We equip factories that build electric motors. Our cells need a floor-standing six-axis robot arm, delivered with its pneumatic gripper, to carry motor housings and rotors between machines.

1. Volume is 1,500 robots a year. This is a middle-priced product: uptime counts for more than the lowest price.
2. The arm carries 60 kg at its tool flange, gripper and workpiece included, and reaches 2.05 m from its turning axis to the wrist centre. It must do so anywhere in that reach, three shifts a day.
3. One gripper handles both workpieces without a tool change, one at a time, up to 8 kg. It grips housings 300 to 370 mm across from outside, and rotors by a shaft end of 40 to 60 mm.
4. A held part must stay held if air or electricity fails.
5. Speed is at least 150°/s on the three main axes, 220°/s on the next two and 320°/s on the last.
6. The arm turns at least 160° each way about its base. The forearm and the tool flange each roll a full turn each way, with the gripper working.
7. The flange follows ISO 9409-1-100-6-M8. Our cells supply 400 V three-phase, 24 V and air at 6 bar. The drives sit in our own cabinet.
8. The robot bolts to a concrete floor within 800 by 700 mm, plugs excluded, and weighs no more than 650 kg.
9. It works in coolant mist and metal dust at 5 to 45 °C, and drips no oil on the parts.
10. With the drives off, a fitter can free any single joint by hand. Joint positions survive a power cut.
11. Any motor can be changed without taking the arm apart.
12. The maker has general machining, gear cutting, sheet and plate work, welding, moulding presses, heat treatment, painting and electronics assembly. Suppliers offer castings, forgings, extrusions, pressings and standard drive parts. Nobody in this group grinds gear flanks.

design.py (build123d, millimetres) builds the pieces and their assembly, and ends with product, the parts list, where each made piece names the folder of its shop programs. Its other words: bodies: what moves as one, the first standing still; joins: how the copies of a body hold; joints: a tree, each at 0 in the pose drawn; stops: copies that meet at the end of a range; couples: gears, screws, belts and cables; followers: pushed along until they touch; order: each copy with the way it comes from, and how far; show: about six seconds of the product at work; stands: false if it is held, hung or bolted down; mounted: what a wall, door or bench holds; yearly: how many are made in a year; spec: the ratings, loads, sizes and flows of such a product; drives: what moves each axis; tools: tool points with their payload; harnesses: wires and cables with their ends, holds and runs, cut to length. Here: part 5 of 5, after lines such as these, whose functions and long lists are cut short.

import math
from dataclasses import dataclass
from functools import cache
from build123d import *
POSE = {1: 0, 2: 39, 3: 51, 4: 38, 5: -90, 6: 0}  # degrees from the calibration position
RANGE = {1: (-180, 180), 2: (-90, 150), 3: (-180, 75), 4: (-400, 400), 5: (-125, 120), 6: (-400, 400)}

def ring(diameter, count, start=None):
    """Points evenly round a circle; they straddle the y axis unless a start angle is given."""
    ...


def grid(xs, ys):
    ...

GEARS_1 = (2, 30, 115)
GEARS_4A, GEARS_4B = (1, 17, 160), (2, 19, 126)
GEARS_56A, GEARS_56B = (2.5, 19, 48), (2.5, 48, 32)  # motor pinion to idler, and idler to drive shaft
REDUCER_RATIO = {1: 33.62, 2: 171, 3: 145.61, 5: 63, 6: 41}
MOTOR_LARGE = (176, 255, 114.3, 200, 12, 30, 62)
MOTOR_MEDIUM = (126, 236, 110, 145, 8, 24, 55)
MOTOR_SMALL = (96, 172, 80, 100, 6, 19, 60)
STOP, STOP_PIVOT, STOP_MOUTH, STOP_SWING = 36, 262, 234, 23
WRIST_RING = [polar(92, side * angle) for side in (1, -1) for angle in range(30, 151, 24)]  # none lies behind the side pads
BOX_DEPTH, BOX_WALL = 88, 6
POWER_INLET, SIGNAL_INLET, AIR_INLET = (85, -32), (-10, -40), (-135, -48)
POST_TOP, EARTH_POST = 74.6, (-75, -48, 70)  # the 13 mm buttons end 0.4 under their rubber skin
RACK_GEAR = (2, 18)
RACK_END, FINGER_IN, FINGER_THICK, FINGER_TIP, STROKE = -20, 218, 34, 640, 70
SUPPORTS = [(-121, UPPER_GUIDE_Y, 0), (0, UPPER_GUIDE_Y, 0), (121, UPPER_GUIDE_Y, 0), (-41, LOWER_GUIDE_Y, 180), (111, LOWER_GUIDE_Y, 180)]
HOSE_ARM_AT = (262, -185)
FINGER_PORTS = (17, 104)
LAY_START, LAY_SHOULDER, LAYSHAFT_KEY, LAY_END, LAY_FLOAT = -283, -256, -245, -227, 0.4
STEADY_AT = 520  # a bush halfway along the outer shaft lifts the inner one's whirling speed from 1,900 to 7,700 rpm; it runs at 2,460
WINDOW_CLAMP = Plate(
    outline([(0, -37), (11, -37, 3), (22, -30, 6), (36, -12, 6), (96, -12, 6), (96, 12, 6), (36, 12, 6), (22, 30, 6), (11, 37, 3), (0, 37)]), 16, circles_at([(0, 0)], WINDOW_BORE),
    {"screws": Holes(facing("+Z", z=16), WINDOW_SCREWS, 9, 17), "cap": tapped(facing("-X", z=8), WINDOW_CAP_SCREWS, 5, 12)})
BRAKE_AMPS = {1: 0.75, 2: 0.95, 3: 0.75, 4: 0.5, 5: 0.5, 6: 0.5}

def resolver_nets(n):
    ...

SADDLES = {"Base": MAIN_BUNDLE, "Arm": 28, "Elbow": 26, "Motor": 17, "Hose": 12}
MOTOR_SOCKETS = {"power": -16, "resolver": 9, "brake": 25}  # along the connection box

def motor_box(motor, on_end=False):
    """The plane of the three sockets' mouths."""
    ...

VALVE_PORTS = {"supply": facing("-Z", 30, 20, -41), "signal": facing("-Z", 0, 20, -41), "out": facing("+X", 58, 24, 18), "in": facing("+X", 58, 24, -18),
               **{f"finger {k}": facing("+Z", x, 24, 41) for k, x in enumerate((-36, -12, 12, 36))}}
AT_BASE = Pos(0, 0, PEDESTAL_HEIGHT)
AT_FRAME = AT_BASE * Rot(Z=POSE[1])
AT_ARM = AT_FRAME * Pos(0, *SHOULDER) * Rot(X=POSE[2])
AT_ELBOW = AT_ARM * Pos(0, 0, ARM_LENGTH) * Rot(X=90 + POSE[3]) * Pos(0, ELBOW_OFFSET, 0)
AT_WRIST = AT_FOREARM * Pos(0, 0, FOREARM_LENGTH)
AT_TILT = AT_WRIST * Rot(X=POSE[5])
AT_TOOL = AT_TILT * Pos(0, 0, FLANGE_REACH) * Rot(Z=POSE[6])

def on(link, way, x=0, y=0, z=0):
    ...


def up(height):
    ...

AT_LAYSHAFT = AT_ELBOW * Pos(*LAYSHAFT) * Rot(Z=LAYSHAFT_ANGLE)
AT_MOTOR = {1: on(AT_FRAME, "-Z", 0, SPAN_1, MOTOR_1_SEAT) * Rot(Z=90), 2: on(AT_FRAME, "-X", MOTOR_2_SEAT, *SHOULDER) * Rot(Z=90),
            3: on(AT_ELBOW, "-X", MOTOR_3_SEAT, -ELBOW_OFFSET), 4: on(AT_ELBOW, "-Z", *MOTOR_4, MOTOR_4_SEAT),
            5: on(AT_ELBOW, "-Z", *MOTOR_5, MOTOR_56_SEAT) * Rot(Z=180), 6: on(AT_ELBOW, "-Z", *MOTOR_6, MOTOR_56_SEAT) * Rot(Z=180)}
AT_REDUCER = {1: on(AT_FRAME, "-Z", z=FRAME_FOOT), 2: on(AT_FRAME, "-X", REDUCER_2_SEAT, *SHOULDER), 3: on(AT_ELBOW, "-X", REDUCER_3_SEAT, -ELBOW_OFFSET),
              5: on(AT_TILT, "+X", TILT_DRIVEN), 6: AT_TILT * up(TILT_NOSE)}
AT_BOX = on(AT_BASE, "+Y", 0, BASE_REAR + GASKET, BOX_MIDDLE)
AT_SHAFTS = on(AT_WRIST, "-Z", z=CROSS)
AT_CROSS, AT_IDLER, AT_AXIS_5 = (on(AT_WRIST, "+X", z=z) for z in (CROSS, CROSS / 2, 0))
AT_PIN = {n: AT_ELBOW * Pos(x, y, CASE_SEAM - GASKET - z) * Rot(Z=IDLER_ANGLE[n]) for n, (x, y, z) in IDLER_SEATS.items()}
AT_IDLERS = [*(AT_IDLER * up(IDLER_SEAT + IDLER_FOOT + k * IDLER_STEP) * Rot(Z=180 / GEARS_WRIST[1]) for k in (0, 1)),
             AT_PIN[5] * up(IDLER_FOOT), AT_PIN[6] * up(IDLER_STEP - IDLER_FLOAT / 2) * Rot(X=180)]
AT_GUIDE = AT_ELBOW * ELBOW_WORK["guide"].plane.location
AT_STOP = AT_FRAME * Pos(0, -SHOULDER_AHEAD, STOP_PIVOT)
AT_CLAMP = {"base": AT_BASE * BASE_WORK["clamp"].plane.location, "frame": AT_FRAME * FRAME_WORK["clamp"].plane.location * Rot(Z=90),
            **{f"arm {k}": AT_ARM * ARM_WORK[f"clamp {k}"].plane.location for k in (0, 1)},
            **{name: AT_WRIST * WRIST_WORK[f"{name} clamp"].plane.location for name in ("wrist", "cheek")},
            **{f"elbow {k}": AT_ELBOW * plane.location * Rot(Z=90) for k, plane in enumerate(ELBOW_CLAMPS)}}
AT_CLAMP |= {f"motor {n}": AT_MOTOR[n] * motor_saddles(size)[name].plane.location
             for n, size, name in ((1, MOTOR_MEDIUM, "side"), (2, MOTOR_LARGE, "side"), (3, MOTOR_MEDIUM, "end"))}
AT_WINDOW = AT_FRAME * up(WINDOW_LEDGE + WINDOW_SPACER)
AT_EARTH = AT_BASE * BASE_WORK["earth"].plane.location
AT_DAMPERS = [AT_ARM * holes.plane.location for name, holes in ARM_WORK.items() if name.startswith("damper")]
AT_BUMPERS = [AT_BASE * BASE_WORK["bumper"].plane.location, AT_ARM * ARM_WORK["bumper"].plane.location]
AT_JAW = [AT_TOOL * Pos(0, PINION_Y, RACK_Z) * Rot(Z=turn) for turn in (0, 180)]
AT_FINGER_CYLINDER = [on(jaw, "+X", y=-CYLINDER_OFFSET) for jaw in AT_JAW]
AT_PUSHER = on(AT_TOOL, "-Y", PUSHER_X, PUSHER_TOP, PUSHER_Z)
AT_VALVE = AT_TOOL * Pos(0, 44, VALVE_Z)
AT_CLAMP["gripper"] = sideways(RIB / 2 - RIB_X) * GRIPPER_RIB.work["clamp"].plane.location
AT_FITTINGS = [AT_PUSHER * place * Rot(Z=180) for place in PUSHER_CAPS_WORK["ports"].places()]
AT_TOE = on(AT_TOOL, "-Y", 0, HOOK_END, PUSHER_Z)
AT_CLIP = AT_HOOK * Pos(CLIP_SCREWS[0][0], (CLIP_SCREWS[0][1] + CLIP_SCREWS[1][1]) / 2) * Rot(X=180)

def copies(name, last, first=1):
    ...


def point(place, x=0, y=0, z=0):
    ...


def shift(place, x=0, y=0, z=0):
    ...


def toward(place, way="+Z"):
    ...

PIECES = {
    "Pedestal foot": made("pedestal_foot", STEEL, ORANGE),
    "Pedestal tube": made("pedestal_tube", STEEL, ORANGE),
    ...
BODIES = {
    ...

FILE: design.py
    "forearm": ["Reducer 5 carrier-1", "Carrier 5 O-ring-1", *copies("Dowel", 4, 3), "Wrist guide foot-1", "Cable guide-1", "Wrist guide screw-1",
        "Dowel-7", "Centring ring-1", "Lock nut-1", "Wheel O-ring-1", "Shaft carrier O-ring-1", *copies("Shaft seal", 2), *copies("Thrust washer", 3),
        *copies("Oil plug", 7, 6), "Forearm-1", "Front bearing inner ring-1", "Rear bearing inner ring-1", "Bearing spacer-1", "Axis 4 wheel-1",
        *copies("Wheel screw", 8), "Shaft carrier-1", *copies("Shaft carrier screw", 4), "Bearing retainer-1", *copies("Retainer screw", 3), "Cross carrier-1",
        *copies("Cross carrier screw", 4), *copies("Shaft bearing outer ring", 4), "Wrist housing-1", "Wrist O-ring-1", "Wrist damper-1",
        *copies("Wrist screw", 12), "Idler pin-1", "Wrist gasket-1", "Wrist cover-1", *copies("Wrist cover screw", 8),
        *copies("Carrier 5 screw", 10), "Tilt bearing inner ring-1", "Trunnion-1", *copies("Trunnion screw", 6), *copies("Hose clamp", 2),
        *copies("Clamp screw", 16, 13)],
    "input 5": ["Reducer 5 input-1", "Tilt tube-1", *copies("Thin key", 6, 5), *copies("Needle cup", 6, 5), *copies("Thrust bearing", 6, 5), "Axis 5 wrist gear-2"],
    "flange": ["Reducer 6 carrier-1", *copies("Dowel", 6, 5), "Tool flange-1", *copies("Carrier 6 screw", 8), "Hose clamp-3", *copies("Clamp screw", 18, 17),
        "Gripper adapter-1", *copies("Tool screw", 6), *copies("Gripper rib", 2), *copies("Rib screw", 10), "Gripper web-1",
        *copies("Web screw", 10), "Gripper plate-1", "Gripper body-1", *copies("Body screw", 4), "Front plate-1",
        *copies("Front screw", 11), "Pinion pin-1", *copies("Rack bush", 2), *copies("Finger cylinder", 2), *copies("Cylinder screw", 2),
        *copies("Rod support", 5), *copies("Support screw", 10), *copies("Guide bush", 5), "Pusher cylinder-1", "Pusher barrel-1",
        *copies("Pusher screw", 4), *copies("Elbow fitting", 2), "Hook-1", *copies("Hook screw", 2), "Hook toe-1", *copies("Toe screw", 2),
        "Hose clip-1", *copies("Clip screw", 2), "Valve block-1", *copies("Valve screw", 2), *copies("Support dowel", 10), "Hose arm-1",
        "Hose arm screw-1"],
    "input 6": ["Reducer 6 input-1", "Small mitre gear-4"],
    "rotor 1": ["Axis 1 pinion-1", "Medium motor rotor-1"],
    "rotor 4": ["Motor 4 rotor-1"],
    "rotor 5": ["Small motor rotor-1", "Wrist motor pinion-1"],
    "rotor 6": ["Small motor rotor-2", "Wrist motor pinion-2", "Pinion spacer-1"],
    "motor idler 5": ["Needle cup-9", "Idler gear-3"],
    "motor idler 6": ["Needle cup-10", "Idler gear-4"],
    "layshaft": ["Layshaft-1", "Lay gear-1", *copies("Needle cup", 12, 11), "Thin key-7"],
    "outer shaft": ["Axis 5 wheel-1", "Outer shaft-1", *copies("Thin key", 2), *copies("Needle cup", 2), "Steady bush-1", "Large mitre gear-1",
        *copies("Shaft bearing inner ring", 2), *copies("Steady O-ring", 2), "Inner shaft seal-1", *copies("Thrust bearing", 2)],
    "inner shaft": ["Axis 6 wheel-1", "Inner shaft-1", *copies("Key", 2), "Small mitre gear-1"],
    "cross tube": ["Cross tube-1", *copies("Thin key", 4, 3), *copies("Needle cup", 4, 3), "Large mitre gear-2",
        *copies("Shaft bearing inner ring", 4, 3), *copies("Thrust bearing", 4, 3), "Axis 5 wrist gear-1"],
    "cross shaft": ["Cross shaft-1", *copies("Key", 4, 3), "Small mitre gear-2", "Axis 6 wrist gear-1"],
    "tilt shaft": ["Cross shaft-2", *copies("Key", 6, 5), "Small mitre gear-3", "Axis 6 wrist gear-2"],
    "idler 5": ["Needle cup-7", "Idler gear-1"],
    "idler 6": ["Needle cup-8", "Idler gear-2"],
    "rack pinion": ["Rack pinion-1"],
    "right finger": ["Rack-1", "Finger piston-1", "Rack lug-1", *copies("Lug screw", 2), "Lower guide rod-1", "Right finger-1", "Guide bush-6",
        "Finger screw-1", "Finger pad-1", "Pad facing-1", *copies("Pad screw", 4), *copies("Sensor tab", 2), *copies("Tab screw", 2)],
    "left finger": ["Rack-2", "Finger piston-2", "Rack lug-2", *copies("Lug screw", 4, 3), "Upper guide rod-1", "Left finger-1", "Finger screw-2",
        "Finger pad-2", "Pad facing-2", *copies("Pad screw", 8, 5), *copies("Sensor tab", 4, 3), *copies("Tab screw", 4, 3)],
    "pusher": ["Pusher piston-1", "Pusher-1"],
}


def hinge(name, fixed, moves, place, way="+Z", **more):
    return {"name": name, "type": "hinge", "on": fixed, "moves": moves, "at": point(place), "axis": toward(place, way), **more}


def stroke(name, place, way):
    return {**hinge(name, "flange", name, place, way), "type": "slide", "range": [-STROKE, 0]}


def mesh(follows, drive, ratio, *between, **more):
    return {"follows": follows, "drive": drive, "ratio": ratio, "between": list(between), **more}


LINKS = ["base", "frame", "lower arm", "elbow", "forearm", "tilt", "flange"]
AXES = {1: (AT_REDUCER[1], "-Z"), 2: (AT_REDUCER[2], "-Z"), 3: (AT_REDUCER[3], "-Z"), 4: (AT_ELBOW, "+Z"), 5: (AT_REDUCER[5], "+Z"), 6: (AT_REDUCER[6], "+Z")}
JOINTS = [
    *(hinge(f"axis {n}", LINKS[n - 1], LINKS[n], *AXES[n], range=[end - POSE[n] for end in RANGE[n]]) for n in AXES),
    *(hinge(f"rotor {n}", "frame" if n < 3 else "elbow", f"rotor {n}", AT_MOTOR[n], "-Z") for n in AXES),
    *(hinge(name, fixed, name, place, way) for name, fixed, place, way in (
        ("centre gear", "frame", AT_REDUCER[1], "-Z"), ("layshaft", "elbow", AT_LAYSHAFT * up(LAYSHAFT_KEY), "+Z"),
        ("outer shaft", "forearm", AT_SHAFTS, "-Z"), ("inner shaft", "forearm", AT_SHAFTS, "-Z"),
        ("cross tube", "forearm", AT_CROSS, "+Z"), ("cross shaft", "forearm", AT_CROSS, "+Z"),
        ("idler 5", "forearm", AT_IDLER, "+Z"), ("idler 6", "forearm", AT_IDLER, "+Z"),
        ("motor idler 5", "elbow", AT_PIN[5], "+Z"), ("motor idler 6", "elbow", AT_PIN[6], "+Z"),
        ("input 5", "forearm", AT_AXIS_5, "+Z"), ("tilt shaft", "forearm", AT_AXIS_5, "+Z"), ("input 6", "tilt", AT_TILT, "+Z"),
        ("rack pinion", "flange", AT_JAW[0], "+Z"))),
    hinge("stop pin", "frame", "stop pin", AT_STOP, "+Y", range=[-STOP_SWING, STOP_SWING]),
    stroke("right finger", AT_FINGER_CYLINDER[0], "+Z"), stroke("left finger", AT_FINGER_CYLINDER[1], "+Z"), stroke("pusher", AT_PUSHER, "+Z"),
]
STOPS = [{"joint": joint, "at": end, "between": pair} for end in (-STROKE, 0) for joint, pair in (
    ("right finger", ["Finger piston-1", "Finger cylinder-1"]), ("left finger", ["Finger piston-2", "Finger cylinder-2"]),
    ("pusher", ["Pusher piston-1", "Pusher cylinder-1"]))]
STOPS += [{"joint": "stop pin", "at": end, "between": ["Stop pin-1", "Frame-1"]} for end in (-STOP_SWING, STOP_SWING)]
FOLLOWERS = [
    {"joint": "stop pin", "between": ["Stop pin-1", "Base-1"], "pushed": True},  # its weight brings it back
]
RACK_TRAVEL = math.radians(RACK_GEAR[0] * RACK_GEAR[1] / 2)  # mm a degree
COUPLES = [
    *(mesh(follows, f"axis {n}", REDUCER_RATIO[n], f"Reducer {n} input-1", f"Reducer {n} {'case' if n == 5 else 'carrier'}-1", unit=True)
      for n, follows in ((1, "centre gear"), (2, "rotor 2"), (3, "rotor 3"), (5, "input 5"), (6, "input 6"))),
    mesh("rotor 1", "centre gear", -GEARS_1[2] / GEARS_1[1], "Axis 1 pinion-1", "Centre gear-1"),
    mesh("layshaft", "axis 4", -GEARS_4B[2] / GEARS_4B[1], "Layshaft-1", "Axis 4 wheel-1"),
    mesh("rotor 4", "layshaft", -GEARS_4A[2] / GEARS_4A[1], "Motor 4 rotor-1", "Lay gear-1"),
    mesh("idler 5", "input 5", -1, "Idler gear-1", "Axis 5 wrist gear-2"),
    mesh("cross tube", "idler 5", -1, "Axis 5 wrist gear-1", "Idler gear-1"),
    mesh("outer shaft", "cross tube", 1, "Large mitre gear-1", "Large mitre gear-2"),
    mesh("motor idler 5", "outer shaft", -GEARS_56B[2] / GEARS_56B[1], "Idler gear-3", "Axis 5 wheel-1"),
    mesh("rotor 5", "motor idler 5", -GEARS_56A[2] / GEARS_56A[1], "Wrist motor pinion-1", "Idler gear-3"),
    mesh("tilt shaft", "input 6", -1, "Small mitre gear-3", "Small mitre gear-4"),
    mesh("idler 6", "tilt shaft", -1, "Idler gear-2", "Axis 6 wrist gear-2"),
    mesh("cross shaft", "idler 6", -1, "Axis 6 wrist gear-1", "Idler gear-2"),
    mesh("inner shaft", "cross shaft", 1, "Small mitre gear-1", "Small mitre gear-2"),
    mesh("motor idler 6", "inner shaft", -GEARS_56B[2] / GEARS_56B[1], "Idler gear-4", "Axis 6 wheel-1"),
    mesh("rotor 6", "motor idler 6", -GEARS_56A[2] / GEARS_56A[1], "Wrist motor pinion-2", "Idler gear-4"),
    mesh("rack pinion", "right finger", 1 / RACK_TRAVEL, "Rack pinion-1", "Rack-1"),
    mesh("left finger", "rack pinion", RACK_TRAVEL, "Rack-2", "Rack pinion-1"),
]


def motor(size, k, housing=None, rotor=None):
    return [f"{size} motor stator-{k}", rotor or f"{size} motor rotor-{k}", housing or f"{size} motor housing-{k}", f"{size} motor brake-{k}", f"{size} motor resolver-{k}"]


def reducer(n):
    return [f"Reducer {n} {part}-1" for part in ("case", "carrier", "input")]


def rings(name, k=1):
    return [f"{name} bearing {side} ring-{k}" for side in ("inner", "outer")]


MOTORS = {1: motor("Medium", 1), 2: motor("Large", 1), 3: motor("Medium", 2), 4: motor("Small", 1, "Motor 4 housing-1", "Motor 4 rotor-1"),
          5: motor("Small", 2, "Small motor housing-1", "Small motor rotor-1"), 6: motor("Small", 3, "Small motor housing-2", "Small motor rotor-2")}
RATINGS = {1: (1400, 3700, 175), 2: (3100, 7800, 175), 3: (1500, 3700, 175), 4: (255, 640, 250), 5: (268, 670, 250), 6: (122, 300, 360)}
# Axis 2 has no balancer, and is rated by its reducer's life; stretched level with 60 kg in all, it works above that, at under half its peak.
# Motor 5 also turns with axis 4, and motor 6 with axes 4 and 5; each couple names only its own axis
DRIVES = [
    *({"joint": f"axis {n}", "by": MOTORS[n][:2], "rated": rated, "peak": peak, "speed": speed, "brake": True,
       **({"with": f"axis {n - 1}"} if n > 4 else {})} for n, (rated, peak, speed) in RATINGS.items()),
    {"joint": "right finger", "by": ["Finger cylinder-1", "Finger piston-1"], "rated": 570, "peak": 680, "speed": 150},
    {"joint": "pusher", "by": ["Pusher cylinder-1", "Pusher piston-1"], "rated": 1500, "peak": 1850, "speed": 150},
]
SEATS = [  # a bearing, and the shaft and the housing in which its rings are tight
    (rings("Front"), "Forearm-1", "Elbow housing-1"), (rings("Rear"), "Forearm-1", "Elbow housing-1"),
    (rings("Shaft"), "Outer shaft-1", None), (rings("Shaft", 2), "Outer shaft-1", None),
    (rings("Shaft", 3), "Cross tube-1", "Cross carrier-1"), (rings("Shaft", 4), "Cross tube-1", "Cross carrier-1"),
    (rings("Tilt"), None, "Tilt housing-1")]
# Gears are keyed and shrunk on warm. The input gears of reducers 2 and 3 stay on their motors, and go in and out with them
PRESSED = {
    "Frame-1": ["Stop pivot-1", "Cable tube seal-1"], "Reducer 1 input-1": ["Centre gear-1"], "Medium motor rotor-1": ["Axis 1 pinion-1"],
    "Large motor rotor-1": ["Reducer 2 input-1"], "Medium motor rotor-2": ["Reducer 3 input-1"],
    "Lower arm-1": ["Port cap-1"], "Elbow housing-1": ["Forearm seal-1", "Dowel-1", "Dowel-2"], "Layshaft-1": ["Lay gear-1", *copies("Needle cup", 12, 11)],
    "Tilt housing-1": ["Tilt seal-1"], "Elbow cover-1": copies("Short idler pin", 2), "Shaft carrier-1": ["Shaft seal-1"], "Axis 4 wheel-1": ["Shaft seal-2"],
    "Small motor rotor-1": ["Wrist motor pinion-1"], "Small motor rotor-2": ["Wrist motor pinion-2"],
    "Outer shaft-1": ["Axis 5 wheel-1", "Large mitre gear-1", "Needle cup-1", "Needle cup-2", "Inner shaft seal-1", *copies("Steady O-ring", 2)],
    "Reducer 5 input-1": ["Tilt tube-1"], "Inner shaft-1": ["Axis 6 wheel-1", "Small mitre gear-1"],
    "Cross tube-1": ["Axis 5 wrist gear-1", "Large mitre gear-2", "Needle cup-3", "Needle cup-4"], "Cross shaft-1": ["Axis 6 wrist gear-1", "Small mitre gear-2"],
    "Tilt tube-1": ["Axis 5 wrist gear-2", "Needle cup-5", "Needle cup-6"], "Cross shaft-2": ["Axis 6 wrist gear-2", "Small mitre gear-3"],
    **{f"Idler gear-{k}": [f"Needle cup-{k + 6}"] for k in range(1, len(AT_IDLERS) + 1)}, "Reducer 6 input-1": ["Small mitre gear-4"],
    "Wrist housing-1": ["Idler pin-1", "Centring ring-1", "Dowel-7", "Wrist damper-1"], "Forearm-1": copies("Dowel", 4, 3),
    "Tool flange-1": ["Dowel-5"], "Reducer 6 carrier-1": ["Dowel-6"],
    "Front plate-1": copies("Support dowel", 10), "Gripper body-1": ["Pinion pin-1", *copies("Rack bush", 2)],
    **{f"Rod support-{k}": [f"Guide bush-{k}"] for k in range(1, len(SUPPORTS) + 1)},
    "Right finger-1": ["Lower guide rod-1", "Guide bush-6"], "Left finger-1": ["Upper guide rod-1"],
}
# Screws are class 12.9 and set with thread locker, which also seals the threads that open into oil, the base or the connector box
JOINS = [
    ["Pedestal tube-1", "Pedestal foot-1", "weld"], ["Pedestal top-1", "Pedestal tube-1", "weld"], ["Elbow guide-1", "Guide foot-1", "weld"],
    ["Cable guide-1", "Wrist guide foot-1", "weld"],
    *([gusset, f"Pedestal {part}-1", "weld"] for gusset in copies("Pedestal gusset", 3) for part in ("foot", "tube", "top")),
    *([f"Pad facing-{k}", f"Finger pad-{k}", "glue"] for k in (1, 2)),
    *([race, seat, "press"] for races, *seats in SEATS for race, seat in zip(races, seats) if seat),
    *([guest, host, "press"] for host, guests in PRESSED.items() for guest in guests),
]


def put(names, place=None, way="+Z", travel=0):
    step = {"put": [names] if isinstance(names, str) else names}
    return {**step, "from": toward(place, way), "travel": travel} if travel else step


def built(name, steps, *way_in):
    """A unit that is built aside, and then put in as one."""
    return [{"group": name, "steps": steps}, put(f"@{name}", *way_in)]


def sealed(n, *more):
    return [put(reducer(n)), put(f"Reducer {n} O-ring-1", AT_REDUCER[n], "-Z", 90), *more]


def motor_steps(n, oring, *more):
    return [put(MOTORS[n]), put(oring, AT_MOTOR[n], "+Z", 100), *more]


def quill(tube, cup, key, place, *inside):
    """A hollow shaft with its two needle cups and the key at its near end."""
    return [put(tube), *inside, put(f"Needle cup-{cup}", place, "-Z", 20), put(f"Needle cup-{cup + 1}", place, "+Z", 20), put(f"Thin key-{key}", place, "+X", 10)]


def spindle(shaft, key, mitre, place):
    return [put(shaft), put(f"Thrust bearing-{key}", place, "-Z", 30), put(f"Key-{key}", place, "+X", 10), put(f"Small mitre gear-{mitre}", place, "-Z", 25)]

def idlers(pin, place, washer, *gears):
    """A pin threaded through its washers and idlers, from its head down."""
    steps = [put(pin), put(f"Thrust washer-{washer}", place, "-Z", 60)]
    for n, k in enumerate(gears, 1):
        steps += [*built(f"idler {k}", [put(f"Idler gear-{k}"), put(f"Needle cup-{k + 6}", AT_IDLERS[k - 1], "+Z", 20)], place, "-Z", 60),
                  put(f"Thrust washer-{washer - n}", place, "-Z", 60)]
    return built(pin.lower(), steps, place, "+Z", 60)


CLAMPS = {"base": "Base clamp-1", "frame": "Arm clamp-1", "arm 0": "Arm clamp-2", "arm 1": "Arm clamp-3", "elbow 0": "Elbow clamp-1", "elbow 1": "Elbow clamp-2",
          "wrist": "Hose clamp-1", "cheek": "Hose clamp-2", "gripper": "Hose clamp-3", **{f"motor {n}": f"Motor clamp-{n}" for n in (1, 2, 3)}}
CLAMP_STEPS = [put(part, AT_CLAMP[name], "+Z", 40) for k, (name, clamp) in enumerate(CLAMPS.items(), 1) for part in (clamp, copies("Clamp screw", 2 * k, 2 * k - 1))]


def buffered(rubber, screw, place):
    return [put(rubber, place, "+Z", 20), put(f"Damper sleeve-{screw}", place, "+Z", 20), put(f"Damper screw-{screw}", place, "+Z", 30)]


FRAME_STEPS = [
    put("Frame-1"), put("Cable tube seal-1", AT_FRAME, "-Z", 130), put("Stop pin-1", AT_FRAME, "-Z", 110), put("Stop pivot-1", AT_FRAME, "-Y", 90),
    *built("reducer 1", sealed(1, put("Centre gear-1", AT_FRAME, "+Z", 30)), AT_FRAME, "-Z", 120),
    put([*copies("Case 1 screw", 16), "Carrier 1 O-ring-1"], AT_FRAME, "-Z", 60),
    *built("motor 1", motor_steps(1, "Medium motor O-ring-1", put("Axis 1 pinion-1", AT_MOTOR[1], "+Z", 50)), AT_FRAME, "+Z", 400),
    put(copies("Medium motor screw", 4), AT_FRAME, "+Z", 400),
    *built("reducer 2", sealed(2), AT_FRAME, "-X", 200), put(copies("Case 2 screw", 16), AT_FRAME, "-X", 150),
    *built("motor 2", motor_steps(2, "Large motor O-ring-1"), AT_FRAME, "+X", 150),
    put(copies("Large motor screw", 4), AT_FRAME, "+X", 280), put(copies("Oil plug", 4), AT_FRAME, "+X", 30),
]
BASE_STEPS = [
    put("Base-1"), put(copies("Base plug", 8), AT_BASE, "+Z", 20), *buffered("Bumper-1", 1, AT_BUMPERS[0]), *built("frame", FRAME_STEPS, AT_BASE, "+Z", 100),
    put(copies("Carrier 1 screw", 12), AT_BASE, "-Z", 170), put("Cable tube O-ring-1", AT_BASE, "-Z", 140),
    *built("cable tube", [put("Cable tube-1"), put("Tube liner-1", AT_BASE, "+Z", 200)], AT_BASE, "-Z", 310), put(copies("Cable tube screw", 3), AT_BASE, "-Z", 140),
    put("Oil plug-12", AT_BASE, "-X", 30),
]
ARM_STEPS = [
    put("Lower arm-1"), *buffered("Bumper-2", 2, AT_BUMPERS[1]),
    *(step for k, place in enumerate(AT_DAMPERS, 1) for step in buffered(f"Damper-{k}", k + 2, place)),
    put("Port cap-1", AT_ARM, "+X", 20),
]
SHAFT_STEPS = [
    *quill("Outer shaft-1", 1, 1, AT_SHAFTS,
           *built("steady", [put("Steady bush-1"), put("Steady O-ring-1", AT_SHAFTS, "-Z", 10), put("Steady O-ring-2", AT_SHAFTS, "+Z", 10)], AT_SHAFTS, "-Z", STEADY_AT),
           put("Inner shaft seal-1", AT_SHAFTS, "-Z", 30),
           *built("shaft carrier", [put("Shaft carrier-1"), put("Shaft seal-1", AT_SHAFTS, "-Z", 30)], AT_SHAFTS, "-Z", 250),
           put(rings("Shaft"), AT_SHAFTS, "-Z", 40), put("Bearing retainer-1", AT_SHAFTS, "-Z", 30), put(copies("Retainer screw", 3), AT_SHAFTS, "-Z", 30)),
    put("Large mitre gear-1", AT_SHAFTS, "-Z", 30), *built("inner shaft", spindle("Inner shaft-1", 1, 1, AT_SHAFTS), AT_SHAFTS, "-Z", 1020),
]
CROSS_STEPS = [
    *quill("Cross tube-1", 3, 3, AT_CROSS, put(rings("Shaft", 3), AT_CROSS, "-Z", 40)), put("Large mitre gear-2", AT_CROSS, "-Z", 30),
    put("Cross carrier-1", AT_CROSS, "+Z", 90), put(rings("Shaft", 4), AT_CROSS, "+Z", 40), put("Thin key-4", AT_CROSS, "+X", 10),
    *built("cross shaft", spindle("Cross shaft-1", 3, 2, AT_CROSS), AT_CROSS, "-Z", 130),
    put("Thrust bearing-4", AT_CROSS, "+Z", 30), put("Key-4", AT_CROSS, "+X", 10),
]
WRIST_STEPS = [
    put("Wrist housing-1"), put("Wrist O-ring-1", AT_WRIST, "-Z", 20), put(copies("Oil plug", 7, 6), AT_WRIST, "-X", 30), put("Wrist damper-1", AT_WRIST, "+X", 45),
    {"group": "tilt", "steps": [put("Tilt housing-1"), put("Oil plug-11", AT_TILT, "-Z", 30), *built("reducer 5", sealed(5), AT_WRIST, "+X", 60),
                                put([*copies("Case 5 screw", 12), "Carrier 5 O-ring-1"], AT_WRIST, "+X", 40)]},
    {"put": ["@tilt"], "path": [shift(AT_WRIST, x=-3), shift(AT_WRIST, z=200)]},
    put(["Centring ring-1", "Dowel-7"], AT_WRIST, "+X", 50), put(copies("Carrier 5 screw", 10), AT_WRIST, "+X", 50),
    *built("input 5", quill("Tilt tube-1", 5, 5, AT_AXIS_5), AT_WRIST, "-X", 310), put("Thin key-6", AT_AXIS_5, "+X", 10),
    *built("tilt shaft", spindle("Cross shaft-2", 5, 3, AT_AXIS_5), AT_WRIST, "-X", 310),
    put("Thrust bearing-6", AT_AXIS_5, "+Z", 30), put("Key-6", AT_AXIS_5, "+X", 10),
    put(rings("Tilt"), AT_WRIST, "-X", 70), put("Tilt seal-1", AT_WRIST, "-X", 60), put("Trunnion-1", AT_WRIST, "-X", 70),
    put(copies("Trunnion screw", 6), AT_WRIST, "-X", 30),
    *built("reducer 6", sealed(6, put("Small mitre gear-4", AT_TILT, "-Z", 25)), AT_TILT, "+Z", 90),
    put(copies("Case 6 screw", 8), AT_TILT, "+Z", 40),
    put("Dowel-6", AT_TILT, "+Z", 20), put("Tool flange-1", AT_TILT, "+Z", 20),
    put([*copies("Carrier 6 screw", 8), "Dowel-5"], AT_TILT, "+Z", 40),
    *built("cross drive", CROSS_STEPS, AT_WRIST, "+X", 130), put(copies("Cross carrier screw", 4), AT_WRIST, "+X", 60),
    put(copies("Axis 5 wrist gear", 2), AT_WRIST, "+X", 45), *idlers("Idler pin-1", AT_IDLER, 3, 2, 1),
    put(copies("Axis 6 wrist gear", 2), AT_WRIST, "+X", 30),
    put("Wrist gasket-1", AT_WRIST, "+X", 30), put("Wrist cover-1", AT_WRIST, "+X", 30), put(copies("Wrist cover screw", 8), AT_WRIST, "+X", 50),
]
UPPER_ARM_STEPS = [
    put("Elbow housing-1"), put(rings("Front"), AT_ELBOW, "+Z", 70), put("Forearm seal-1", AT_ELBOW, "+Z", 30), put("Forearm-1", AT_ELBOW, "+Z", 370),
    put(rings("Rear"), AT_ELBOW, "-Z", 100), put("Bearing spacer-1", AT_ELBOW, "-Z", 60), put("Lock nut-1", AT_ELBOW, "-Z", 60),
    *built("axle", [put("Eccentric axle-1"), put("Thrust washer-8", AT_ELBOW, "+Z", 80),
                    *built("layshaft", [*quill("Layshaft-1", 11, 7, AT_LAYSHAFT), put("Lay gear-1", AT_ELBOW, "+Z", 35)], AT_ELBOW, "+Z", 80),
                    put("Thrust washer-9", AT_ELBOW, "+Z", 20), put("Axle O-ring-1", AT_ELBOW, "-Z", 45)], AT_ELBOW, "-Z", 70),
    put("Wheel O-ring-1", AT_ELBOW, "-Z", 45), put("Shaft carrier O-ring-1", AT_ELBOW, "+Z", 20),
    *built("wheel", [put("Axis 4 wheel-1"), put("Shaft seal-2", AT_ELBOW, "-Z", 30)], AT_ELBOW, "-Z", 55),
    put(copies("Wheel screw", 8), AT_ELBOW, "-Z", 50),
    *built("drive shafts", SHAFT_STEPS, AT_ELBOW, "+Z", 800), put(copies("Shaft carrier screw", 4), AT_ELBOW, "+Z", 280),
    put(rings("Shaft", 2), AT_ELBOW, "-Z", 60), put("Thin key-2", AT_SHAFTS, "+X", 10), put("Axis 5 wheel-1", AT_ELBOW, "-Z", 50),
    put("Thrust bearing-2", AT_ELBOW, "-Z", 30), put("Key-2", AT_SHAFTS, "+X", 10), put("Axis 6 wheel-1", AT_ELBOW, "-Z", 30),
    put(copies("Dowel", 2), AT_ELBOW, "-Z", 20), put("Elbow gasket-1", AT_ELBOW, "-Z", 50),
    *built("elbow cover", [put("Elbow cover-1"), put("Oil plug-10", AT_ELBOW, "-Z", 30),
                           *idlers("Short idler pin-2", AT_PIN[6], 7, 4), *idlers("Short idler pin-1", AT_PIN[5], 5, 3)], AT_ELBOW, "-Z", 50),
    put(copies("Elbow cover screw", 11), AT_ELBOW, "-Z", 70), put("Axle washer-1", AT_ELBOW, "-Z", 40), put("Axle nut-1", AT_ELBOW, "-Z", 40),
    *(step for n, fitted in ((4, []), (5, ["Wrist motor pinion-1"]), (6, ["Pinion spacer-1", "Wrist motor pinion-2"])) for step in built(
        f"motor {n}", motor_steps(n, f"Small motor O-ring-{n - 3}", *(put(part, AT_MOTOR[n], "+Z", 50) for part in fitted)), AT_ELBOW, "+Z", 400)),
    put(copies("Small motor screw", 12), AT_ELBOW, "+Z", 200),
    put("Adapter O-ring-1", AT_ELBOW, "-X", 100), put("Motor adapter-1", AT_ELBOW, "-X", 100), put(copies("Adapter screw", 4), AT_ELBOW, "-X", 90),
    *built("reducer 3", sealed(3), AT_ELBOW, "-X", 80), put(copies("Case 3 screw", 12), AT_ELBOW, "-X", 80),
    put(copies("Oil plug", 9, 8), AT_ELBOW, "+X", 270), *built("motor 3", motor_steps(3, "Medium motor O-ring-2"), AT_ELBOW, "+X", 300),
    put(copies("Medium motor screw", 8, 5), AT_ELBOW, "+X", 270), put("Oil plug-5", AT_ELBOW, "+Y", 30),
    *built("elbow guide", [put("Guide foot-1"), put("Elbow guide-1", AT_GUIDE, "+X", 10)], AT_GUIDE, "+Z", 20), put("Guide screw-1", AT_GUIDE, "+Z", 60),
    put(copies("Dowel", 4, 3), AT_ELBOW, "+Z", 20), *built("wrist", WRIST_STEPS, AT_ELBOW, "+Z", 270),
    *({"put": [f"Wrist screw-{k}"], "path": [shift(AT_WRIST, z=-35), shift(AT_WRIST, -x, y)]} for k, (x, y) in enumerate(WRIST_RING, 1)),
    *built("wrist guide", [put("Wrist guide foot-1"), put("Cable guide-1", AT_WRIST, "-X", 10)], AT_WRIST, "+Y", 20), put("Wrist guide screw-1", AT_WRIST, "+Y", 30),
]
BOX_STEPS = [
    put("Connector box-1"), put(["Power socket-1", "Signal socket-1", "Air inlet-1", "Button skin-1"], AT_BOX, "+Z", 30), put(["Button guard-1", "Prop plate-1"], AT_BOX, "+Z", 30),
    put(copies("Panel screw", 12), AT_BOX, "+Z", 40), put(["Brake board-1", "Measuring board-1"], AT_BOX, "-Z", 80),
    put("Earth washer-1", AT_BOX, "-Z", 90), put([*copies("Board screw", 10), "Earth screw-1"], AT_BOX, "-Z", 90), put("Box roof-1", AT_BOX, "+Y", 10), put(copies("Roof screw", 2), AT_BOX, "+Y", 15),
]
JAW_STEPS = [step for k, jaw in enumerate(AT_JAW, 1) for step in (
    put(f"Rack bush-{k}", jaw, "+X", 25), put([f"Finger cylinder-{k}", f"Finger piston-{k}"], jaw, "+Z", 60), put(f"Cylinder screw-{k}", jaw, "+X", 35),
    put(f"Rack-{k}", jaw, "+X", 170), put(f"Rack lug-{k}", jaw, "+Z", 50),
    put(copies("Lug screw", 2 * k, 2 * k - 1), jaw, "-X", 150))]
SUPPORT_STEPS = [step for k in range(1, len(SUPPORTS) + 1) for step in built(
    f"support {k}", [put(f"Rod support-{k}"), put(f"Guide bush-{k}", AT_TOOL, "+X", 40)], AT_TOOL, "+Z", 20)]


def finger_steps(k, name, *pressed):
    jaw = AT_JAW[k - 1]
    return [*built(name.lower(), [
        put(f"{name}-1"), put(list(pressed), jaw, "-X", 70), put([f"Finger pad-{k}", *copies("Sensor tab", 2 * k, 2 * k - 1)], jaw, "-X", 15),
        put(f"Pad facing-{k}", jaw, "-X", 15), put([*copies("Pad screw", 4 * k, 4 * k - 3), *copies("Tab screw", 2 * k, 2 * k - 1)], jaw, "-X", 30)], jaw, "+X", 450),
        put(f"Finger screw-{k}", jaw, "+X", 60)]


GRIPPER_STEPS = [
    put("Gripper body-1"), put("Pinion pin-1", AT_TOOL, "+Z", 70), *JAW_STEPS, put("Rack pinion-1", AT_TOOL, "+Z", 50),
    put("Front plate-1", AT_TOOL, "+Z", 20), put([*copies("Front screw", 11), *copies("Support dowel", 10)], AT_TOOL, "+Z", 30),
    *SUPPORT_STEPS, put(copies("Support screw", 10), AT_TOOL, "+Z", 50),
    *finger_steps(2, "Left finger", "Upper guide rod-1"), *finger_steps(1, "Right finger", "Lower guide rod-1", "Guide bush-6"),
    put("Gripper plate-1", AT_TOOL, "-Z", 20), put(copies("Body screw", 4), AT_TOOL, "-Z", 30),
    *built("pusher", [put(["Pusher cylinder-1", "Pusher barrel-1", "Pusher piston-1"]), put("Pusher-1", AT_PUSHER, "+Z", 30),
                      put(copies("Elbow fitting", 2), AT_TOOL, "+Z", 15)], AT_TOOL, "+Z", 130),
    put(copies("Pusher screw", 4), AT_TOOL, "-Z", 30),
]
BRACKET_STEPS = [
    put("Gripper adapter-1"), put(copies("Gripper rib", 2), AT_TOOL, "+Z", 10), put(copies("Rib screw", 4), AT_TOOL, "-Z", 50),
    put("Gripper web-1", AT_TOOL, "+Y", 40), put(copies("Web screw", 5), AT_TOOL, "+X", 30), put(copies("Web screw", 10, 6), AT_TOOL, "-X", 30),
    put("Hose arm-1", AT_TOOL, "+X", 10), put("Hose arm screw-1", AT_TOOL, "-X", 30),
]
PEDESTAL_STEPS = [put("Pedestal foot-1"), put("Pedestal tube-1", AT_BASE, "+Z", 10), put(copies("Pedestal gusset", 3), AT_BASE, "+Z", 10), put("Pedestal top-1", AT_BASE, "+Z", 10)]
# The bracket goes on the flange before the gripper's head covers its screws; the base stays open underneath until the harness is clamped.
ORDER = [
    *BASE_STEPS,
    *built("lower arm", ARM_STEPS, AT_ARM, "-X", 150), put(copies("Carrier 2 screw", 17), AT_ARM, "-X", 220),
    *built("upper arm", UPPER_ARM_STEPS, AT_ARM, "+X", 120), put(copies("Carrier 3 screw", 16), AT_ARM, "-X", 140),
    *built("bracket", BRACKET_STEPS, AT_TOOL, "+Z", 30), put(copies("Tool screw", 6), AT_TOOL, "+Z", 370),
    put("Valve block-1", AT_TOOL, "+Y", 50), put(copies("Valve screw", 2), AT_TOOL, "+Y", 70),
    *built("gripper", GRIPPER_STEPS, AT_TOOL, "+Z", 30), put(copies("Rib screw", 10, 5), AT_TOOL, "+Z", 160),
    *built("hook", [put("Hook-1"), put("Hook toe-1", AT_TOE, "+Z", 10), put(copies("Toe screw", 2), AT_TOE, "+Z", 40),
                    put("Hose clip-1", AT_CLIP, "+Z", 10), put(copies("Clip screw", 2), AT_CLIP, "+Z", 30)], AT_TOOL, "+X", 120),
    put(copies("Hook screw", 2), AT_TOOL, "+X", 50),
    put("Earth washer-2", AT_BASE, "-Z", 90), put("Earth screw-2", AT_BASE, "-Z", 90),
    put(["Cable seal-1", *copies("Window spacer", 2)], AT_FRAME, "+Z", 30), put("Window clamp-1", AT_FRAME, "+Z", 30), put(copies("Window screw", 2), AT_FRAME, "+Z", 50),
    {"put": ["Window cap-1"], "path": [shift(AT_FRAME, z=20), shift(AT_FRAME, x=-90)]}, put(copies("Window cap screw", 2), AT_FRAME, "-X", 60), *CLAMP_STEPS,
    put("Box gasket-1", AT_BOX, "+Z", 10), *built("connector box", BOX_STEPS, AT_BOX, "+Z", 50), put(copies("Box screw", 6), AT_BOX, "+Z", 110),
    put("Bottom gasket-1", AT_BASE, "-Z", 30), put("Bottom cover-1", AT_BASE, "-Z", 30), put(copies("Bottom screw", 9), AT_BASE, "-Z", 30),
    *built("pedestal", PEDESTAL_STEPS, AT_BASE, "-Z", 50),
    {"put": copies("Base washer", 2), "path": [[0, 0, 60], [0, -200, 0]]}, put(copies("Base washer", 6, 3), AT_BASE, "+Z", 70),
    {"put": copies("Base bolt", 2), "path": [[0, 0, 60], [0, -200, 0]]}, put(copies("Base bolt", 6, 3), AT_BASE, "+Z", 70),
]
SHOW = [
    {"move": {"right finger": -STROKE}, "seconds": 0.6},
    {"move": {"axis 2": -35, "axis 3": -25}, "seconds": 1},
    {"move": {"axis 1": 85, "axis 3": -40, "axis 4": -POSE[4], "axis 5": 75, "axis 6": 180}, "seconds": 1.6},
    {"move": {"axis 2": -12, "axis 3": -30, "axis 5": 42}, "seconds": 0.9},
    {"move": {"right finger": 0, "pusher": -STROKE}, "seconds": 0.6},
    {"move": {**{f"axis {n}": 0 for n in AXES}, "pusher": 0}, "seconds": 1.6},
]

# The cabinet, which is left out, holds the six drives, the fuses of each supply and the stop circuit; a stop cuts the drives and RELEASE.
# 400 V three-phase: one drive a motor, through the power socket, on screened 4 x 4 (motor 2), 4 x 2.5 (1 and 3) or 4 x 0.75; currents as MOTOR_AMPS.
# Earth: a bar on the power socket's leading PE contact takes the motors' earths and screens, and a wire each to the base and the box.
# 24 V, 4 A for the brakes: power socket, brake release board, one 2 x 0.5 cable a brake.
# 24 V, 0.5 A for signals: signal socket to the measuring board, which reads each resolver on a screened cable, and to the valves.
# Air, 6 bar: inlet, along the arm to the valve block, and from there to both ends of each cylinder.
MOTOR_AMPS = {1: 9, 2: 15, 3: 9, 4: 3.3, 5: 3.3, 6: 3.3}
MOTOR_BOX = {n: AT_MOTOR[n] * motor_box(size, n == 4).location for n, size in zip(AXES, (MOTOR_MEDIUM, MOTOR_LARGE, MOTOR_MEDIUM, *[MOTOR_SMALL] * 3))}
AT_POWER = AT_BOX * Pos(*POWER_INLET, BOX_DEPTH)
AT_PORT = {name: AT_VALVE * port.location for name, port in VALVE_PORTS.items()}
PHASES = (("U", "brown"), ("V", "black"), ("W", "grey"))
# The leading earth contact, which is bonded to the shell, is the third of a six-pole M23 power plug and the fourth of an S-coded M12.
PLUG_PINS = {"M23 6": {"U": "1", "V": "2", "W": "6", "PE": "3"}, "M12 power": {"U": "1", "V": "2", "W": "3", "PE": "4"}}
HOSE = {"kind": "blue PU hose 8x5", "d": 8}


def end(copy, by, place, pins=()):
    contacts = {"pins": {str(k): point(place, x, y) for k, (x, y) in enumerate(pins, 1)}} if pins else {}
    return {"on": copy, "by": by, "at": point(place), "out": toward(place), "row": toward(place, "+X"), **contacts}


def saddle(name):
    copy = CLAMPS[name]
    return {"by": copy, "after": copy, "at": point(AT_CLAMP[name], z=SADDLES[copy.split()[0]] / 2), "along": toward(AT_CLAMP[name], "+Y")}


def breakout(place, at, along):
    return {"at": point(place, *at), "along": shift(place, *along)}


def led(place, *points):
    return [point(place, *at) for at in points]


def motor_plugs(n):
    """Each of a motor's three plugs: its kind, and the free length to where their cables meet."""
    kinds = (("M23 6", 48), ("M12 8", 80), ("M8 3", 100)) if n < 4 else (("M12 power", 56), ("M12 8", 69), ("M8 3", 89))
    return dict(zip(MOTOR_SOCKETS, kinds))


def motor_cables(n):
    row = (n - 1) % 3
    pins = PLUG_PINS[motor_plugs(n)["power"][0]]
    power = [[f"{phase}{n}", str(3 * n - 3 + k), pins[phase], colour, MOTOR_AMPS[n]] for k, (phase, colour) in enumerate(PHASES, 1)]
    windings = zip(resolver_nets(n), ("white", "brown", "green", "yellow", "grey", "pink"))
    return [{"kind": f"4x{4 if n == 2 else 2.5 if n < 4 else 0.75} screened robot cable", "from": "power", "to": f"power {n}",
             "cores": [*power, ["PE", f"PE{n}", pins["PE"], "green-yellow"]]},
            {"kind": "2x0.5 robot cable", "from": "brakes", "to": f"brake {n}",
             "cores": [[f"BRAKE{n}", str(n + 6), "1", "red", BRAKE_AMPS[n]], ["GND", str(n), "3", "blue", BRAKE_AMPS[n]]]},
            {"kind": "7x0.14 screened robot cable", "from": f"resolvers {1 + (n > 3)}", "to": f"resolver {n}",  # three twisted pairs and the screen's drain wire
             "cores": [*([net, str(6 * row + k), str(k), colour, 0.05] for k, (net, colour) in enumerate(windings, 1)), ["GND", str(19 + row), "7", "black"]]}]


POWER_PINS = {**{str(k): point(AT_POWER, x, y, -14) for k, (x, y) in enumerate(grid(range(-28, 29, 8), range(-13, 6, 6)), 1)},
              **{f"PE{k}": point(AT_POWER, x, 12.5, -18) for k, x in enumerate(range(-28, 29, 8), 1)}}
ARM_HARNESS = {
    "name": "Arm",
    "after": "Earth screw-2",
    "ends": {
        "power": {**end("Power socket-1", "ferrule", on(AT_POWER, "-Z", z=-18)), "pins": POWER_PINS},
        "signal": end("Signal socket-1", "solder", on(AT_BOX, "-Z", *SIGNAL_INLET, BOX_DEPTH - 12), ring(15, 9)),
        "air": end("Air inlet-1", "fitting", on(AT_BOX, "-Z", *AIR_INLET, BOX_DEPTH - 20)),
        "earth": {**end("Earth screw-1", "ring M5", on(AT_BOX, "+X", *EARTH_POST)), "row": toward(AT_BOX, "-Z")},
        "base earth": {**end("Earth screw-2", "ring M5", on(AT_EARTH, "+Y")), "row": toward(AT_EARTH)},
        "brake supply": {"board": "Brake board-1", "ref": "J1"}, "brakes": {"board": "Brake board-1", "ref": "J2"},
        "link": {"board": "Measuring board-1", "ref": "J1"},
        **{f"resolvers {k}": {"board": "Measuring board-1", "ref": f"J{k + 1}", "keyed": "by a numbered sleeve"} for k in (1, 2)},
        **{f"{name} {n}": {**end(MOTORS[n][2], kind, MOTOR_BOX[n] * Pos(MOTOR_SOCKETS[name], 0)), "keyed": "by a numbered sleeve"}
           for n in AXES for name, (kind, length) in motor_plugs(n).items()},
        "valves": end("Valve block-1", "M12 5", AT_PORT["signal"]), "valve air": end("Valve block-1", "fitting", AT_PORT["supply"]),
    },
    "holds": {
        **{name: saddle(name) for name in CLAMPS},
        **{f"plugs {n}": breakout(MOTOR_BOX[n], (MOTOR_SOCKETS["power"], 0, 112 if n < 4 else 102), (0, 0, 1)) for n in AXES},
        "box": breakout(AT_BASE, (0, 180, 60), (0, 1, 0)),
        "window": {"by": "Window clamp-1", "after": "Window cap-1", **breakout(AT_WINDOW, (0, 0, WINDOW_CLAMP.thickness / 2), (0, 0, 1))},
        "fork 4": breakout(AT_ELBOW, (160, 75, 85), (0.5, -0.7, 0.5)),
        "fork 5": breakout(AT_ELBOW, (150, -300, -80), (0, -1, -0.2)),
    },
    "runs": [
        *({"via": [name, length, "box"], "cover": "ties"} for name, length in (
            ("power", 230), ("signal", 215), ("brake supply", 245), ("brakes", 210), ("resolvers 1", 230), ("resolvers 2", 260))),
        ["air", 255, "box"], ["earth", 240, "box"], ["base earth", 85, "box"], {"via": ["signal", 80, "link"], "cover": "twisted"},
        # A full coil in the base winds and unwinds with axis 1.
        ["box", 56, "base", 1030, *led(AT_BASE, (-60, 70, 50), (-155, 10, 45), (-125, -105, 40), (0, -160, 40), (115, -105, 35), (120, -15, 35), (45, 5, 40), (0, 0, 100)), "window"],
        ["window", 415, *led(AT_FRAME, (45, 20, 358)), "motor 1", 325, *led(AT_FRAME, (125, 185, 420), (235, 160, 455)), "plugs 1"],
        ["window", 260, *led(AT_FRAME, (45, -12, 362)), "motor 2", 465, *led(AT_FRAME, (210, -20, 470), (235, 80, 485)), "plugs 2"],
        {"via": ["window", 390, *led(AT_FRAME, (-55, 0, 362), (-135, 50, 345), (-168, 85, 275)), "frame",
                 615, *led(AT_FRAME, (-210, -120, 270), (-320, -175, 420), (-330, -215, 550)), "arm 0",
                 555, *led(AT_ARM, (-364, 0, 470)), "arm 1"], "cover": "ties"},
        ["arm 1", 780, *led(AT_ELBOW, (-395, -130, 10), (-340, 50, 130), (-210, 115, 85)), "elbow 0",
         163, *led(AT_ELBOW, (0, 128, 48)), "elbow 1", 112, "fork 4"],
        {"via": ["fork 4", 335, *led(AT_ELBOW, (150, -20, 130), (130, -130, 95)), "motor 3", 178, "fork 5"], "cover": "ties"},
        ["fork 4", 365, *led(AT_ELBOW, (185, 75, 165), (200, 40, 205)), "plugs 4"],
        ["fork 4", 380, *led(AT_ELBOW, (145, -20, 180), (110, -115, 250)), "plugs 3"],
        ["fork 5", 190, *led(AT_ELBOW, (115, -385, -92)), "plugs 5"],
        ["fork 5", 340, *led(AT_ELBOW, (105, -410, -94), (0, -405, -96)), "plugs 6"],
        *([f"plugs {n}", length, f"{name} {n}"] for n in AXES for name, (kind, length) in motor_plugs(n).items()),
        # The gripper's hose and cable hang in free loops; past half a turn of axes 4 and 6 they wind on edges, tighter than their makers advise
        {"via": ["arm 1", 1720, *led(AT_ARM, (-420, -60, 790)), *led(AT_WRIST, (-330, 60, -400), (-260, -60, -300), (-190, -20, -560)), "wrist",
                 365, "cheek", 1290, *led(AT_TOOL, (-200, -200, -200), (-130, -350, -20), (-250, -140, 100)), "gripper"], "cover": "white ties"},
        ["gripper", 95, "valves"], ["gripper", 145, "valve air"],
    ],
    "wires": [
        ["+24V", "power.25", "brake supply.3", "1 mm2 red", 4], ["GND", "power.26", "brake supply.2", "1 mm2 blue", 4],
        ["RELEASE", "power.27", "brake supply.1", "1 mm2 orange", 4], ["PE", "power.PE7", "earth.1", "4 mm2 green-yellow"],
        ["PE", "power.PE8", "base earth.1", "6 mm2 green-yellow"],
        *([net, f"signal.{k}", f"link.{k}", f"0.25 mm2 {colour}", 0.3]
          for k, (net, colour) in enumerate((("+24V", "red"), ("GND", "blue"), ("BUS_A", "white"), ("BUS_B", "brown")), 1)),
    ],
    "cables": [
        *(cable for n in AXES for cable in motor_cables(n)), {**HOSE, "from": "air", "to": "valve air"},
        {"kind": "5x0.25 robot cable", "from": "signal", "to": "valves",  # with no coil fed, both valves stay as they are
         "cores": [["GRIP", "5", "1", "brown", 0.1], ["OPEN", "6", "2", "white", 0.1], ["GND", "7", "3", "blue", 0.2],
                   ["PUSH", "8", "4", "black", 0.1], ["LIFT", "9", "5", "grey", 0.1]]},
    ],
}


def hose(port, copy, mouth, *way, **holds):
    return {"name": f"Hose {port}", "ends": {"valve": end("Valve block-1", "fitting", AT_PORT[port]), "cylinder": end(copy, "fitting", mouth)},
            "holds": holds, "runs": [["valve", *way, "cylinder"]], "cables": [{**HOSE, "from": "valve", "to": "cylinder"}]}


def finger_port(k, z):
    return f"Finger cylinder-{k + 1}", on(AT_FINGER_CYLINDER[k], "-Y", 0, -31, z)


def pusher_hose(port, k, *way):
    clip = {"by": "Hose clip-1", "at": point(AT_CLIP, 0, 12 * k - 6, 10), "along": toward(AT_CLIP, "+X")}
    tie = {"tie": "Hose arm-1", **breakout(AT_TOOL * Pos(195 + 15 * k, *HOSE_ARM_AT[::-1]), (0, 10, 7), (-0.5, -0.5, 0.7))}
    return hose(port, f"Elbow fitting-{k + 1}", on(AT_FITTINGS[k], "+X", 24, 0, 17), *way, clip=clip, tie=tie)


HOSES = [
    hose("finger 0", *finger_port(1, FINGER_PORTS[1]), 265), hose("finger 1", *finger_port(1, FINGER_PORTS[0]), 250),
    hose("finger 2", *finger_port(0, FINGER_PORTS[0]), 155), hose("finger 3", *finger_port(0, FINGER_PORTS[1]), 170),
    pusher_hose("out", 0, 345, *led(AT_TOOL, (140, 20, 220), (210, -115, 225)), "tie", 150, "clip", 225, *led(AT_TOOL, (105, -95, 430))),
    pusher_hose("in", 1, 365, *led(AT_TOOL, (150, 20, 190), (228, -115, 215)), "tie", 150, "clip", 185, *led(AT_TOOL, (103, -165, 430))),
]

product = {
    "name": "Six-axis handling robot with a double pneumatic gripper",
    "yearly": 1500,
    "pieces": PIECES,
    "bodies": BODIES,
    "joins": JOINS,
    "joints": JOINTS,
    "stops": STOPS,
    "couples": COUPLES,
    "followers": FOLLOWERS,
    "drives": DRIVES,
    "tools": [{"on": "Tool flange-1", "at": point(AT_TOOL), "payload_kg": 60}],
    "harnesses": [ARM_HARNESS, *HOSES],
    "order": ORDER,
    "show": SHOW,
    "stands": False,
    "mounted": ["Pedestal foot-1"],
    "spec": {"grams": 520000, "mates": [["Tool flange-1", "PCD 100"]],
             "loads": [{"in": cover, "bar": 0.3} for cover in ("Elbow cover-1", "Wrist cover-1")]},  # the gear cases' leak test
}
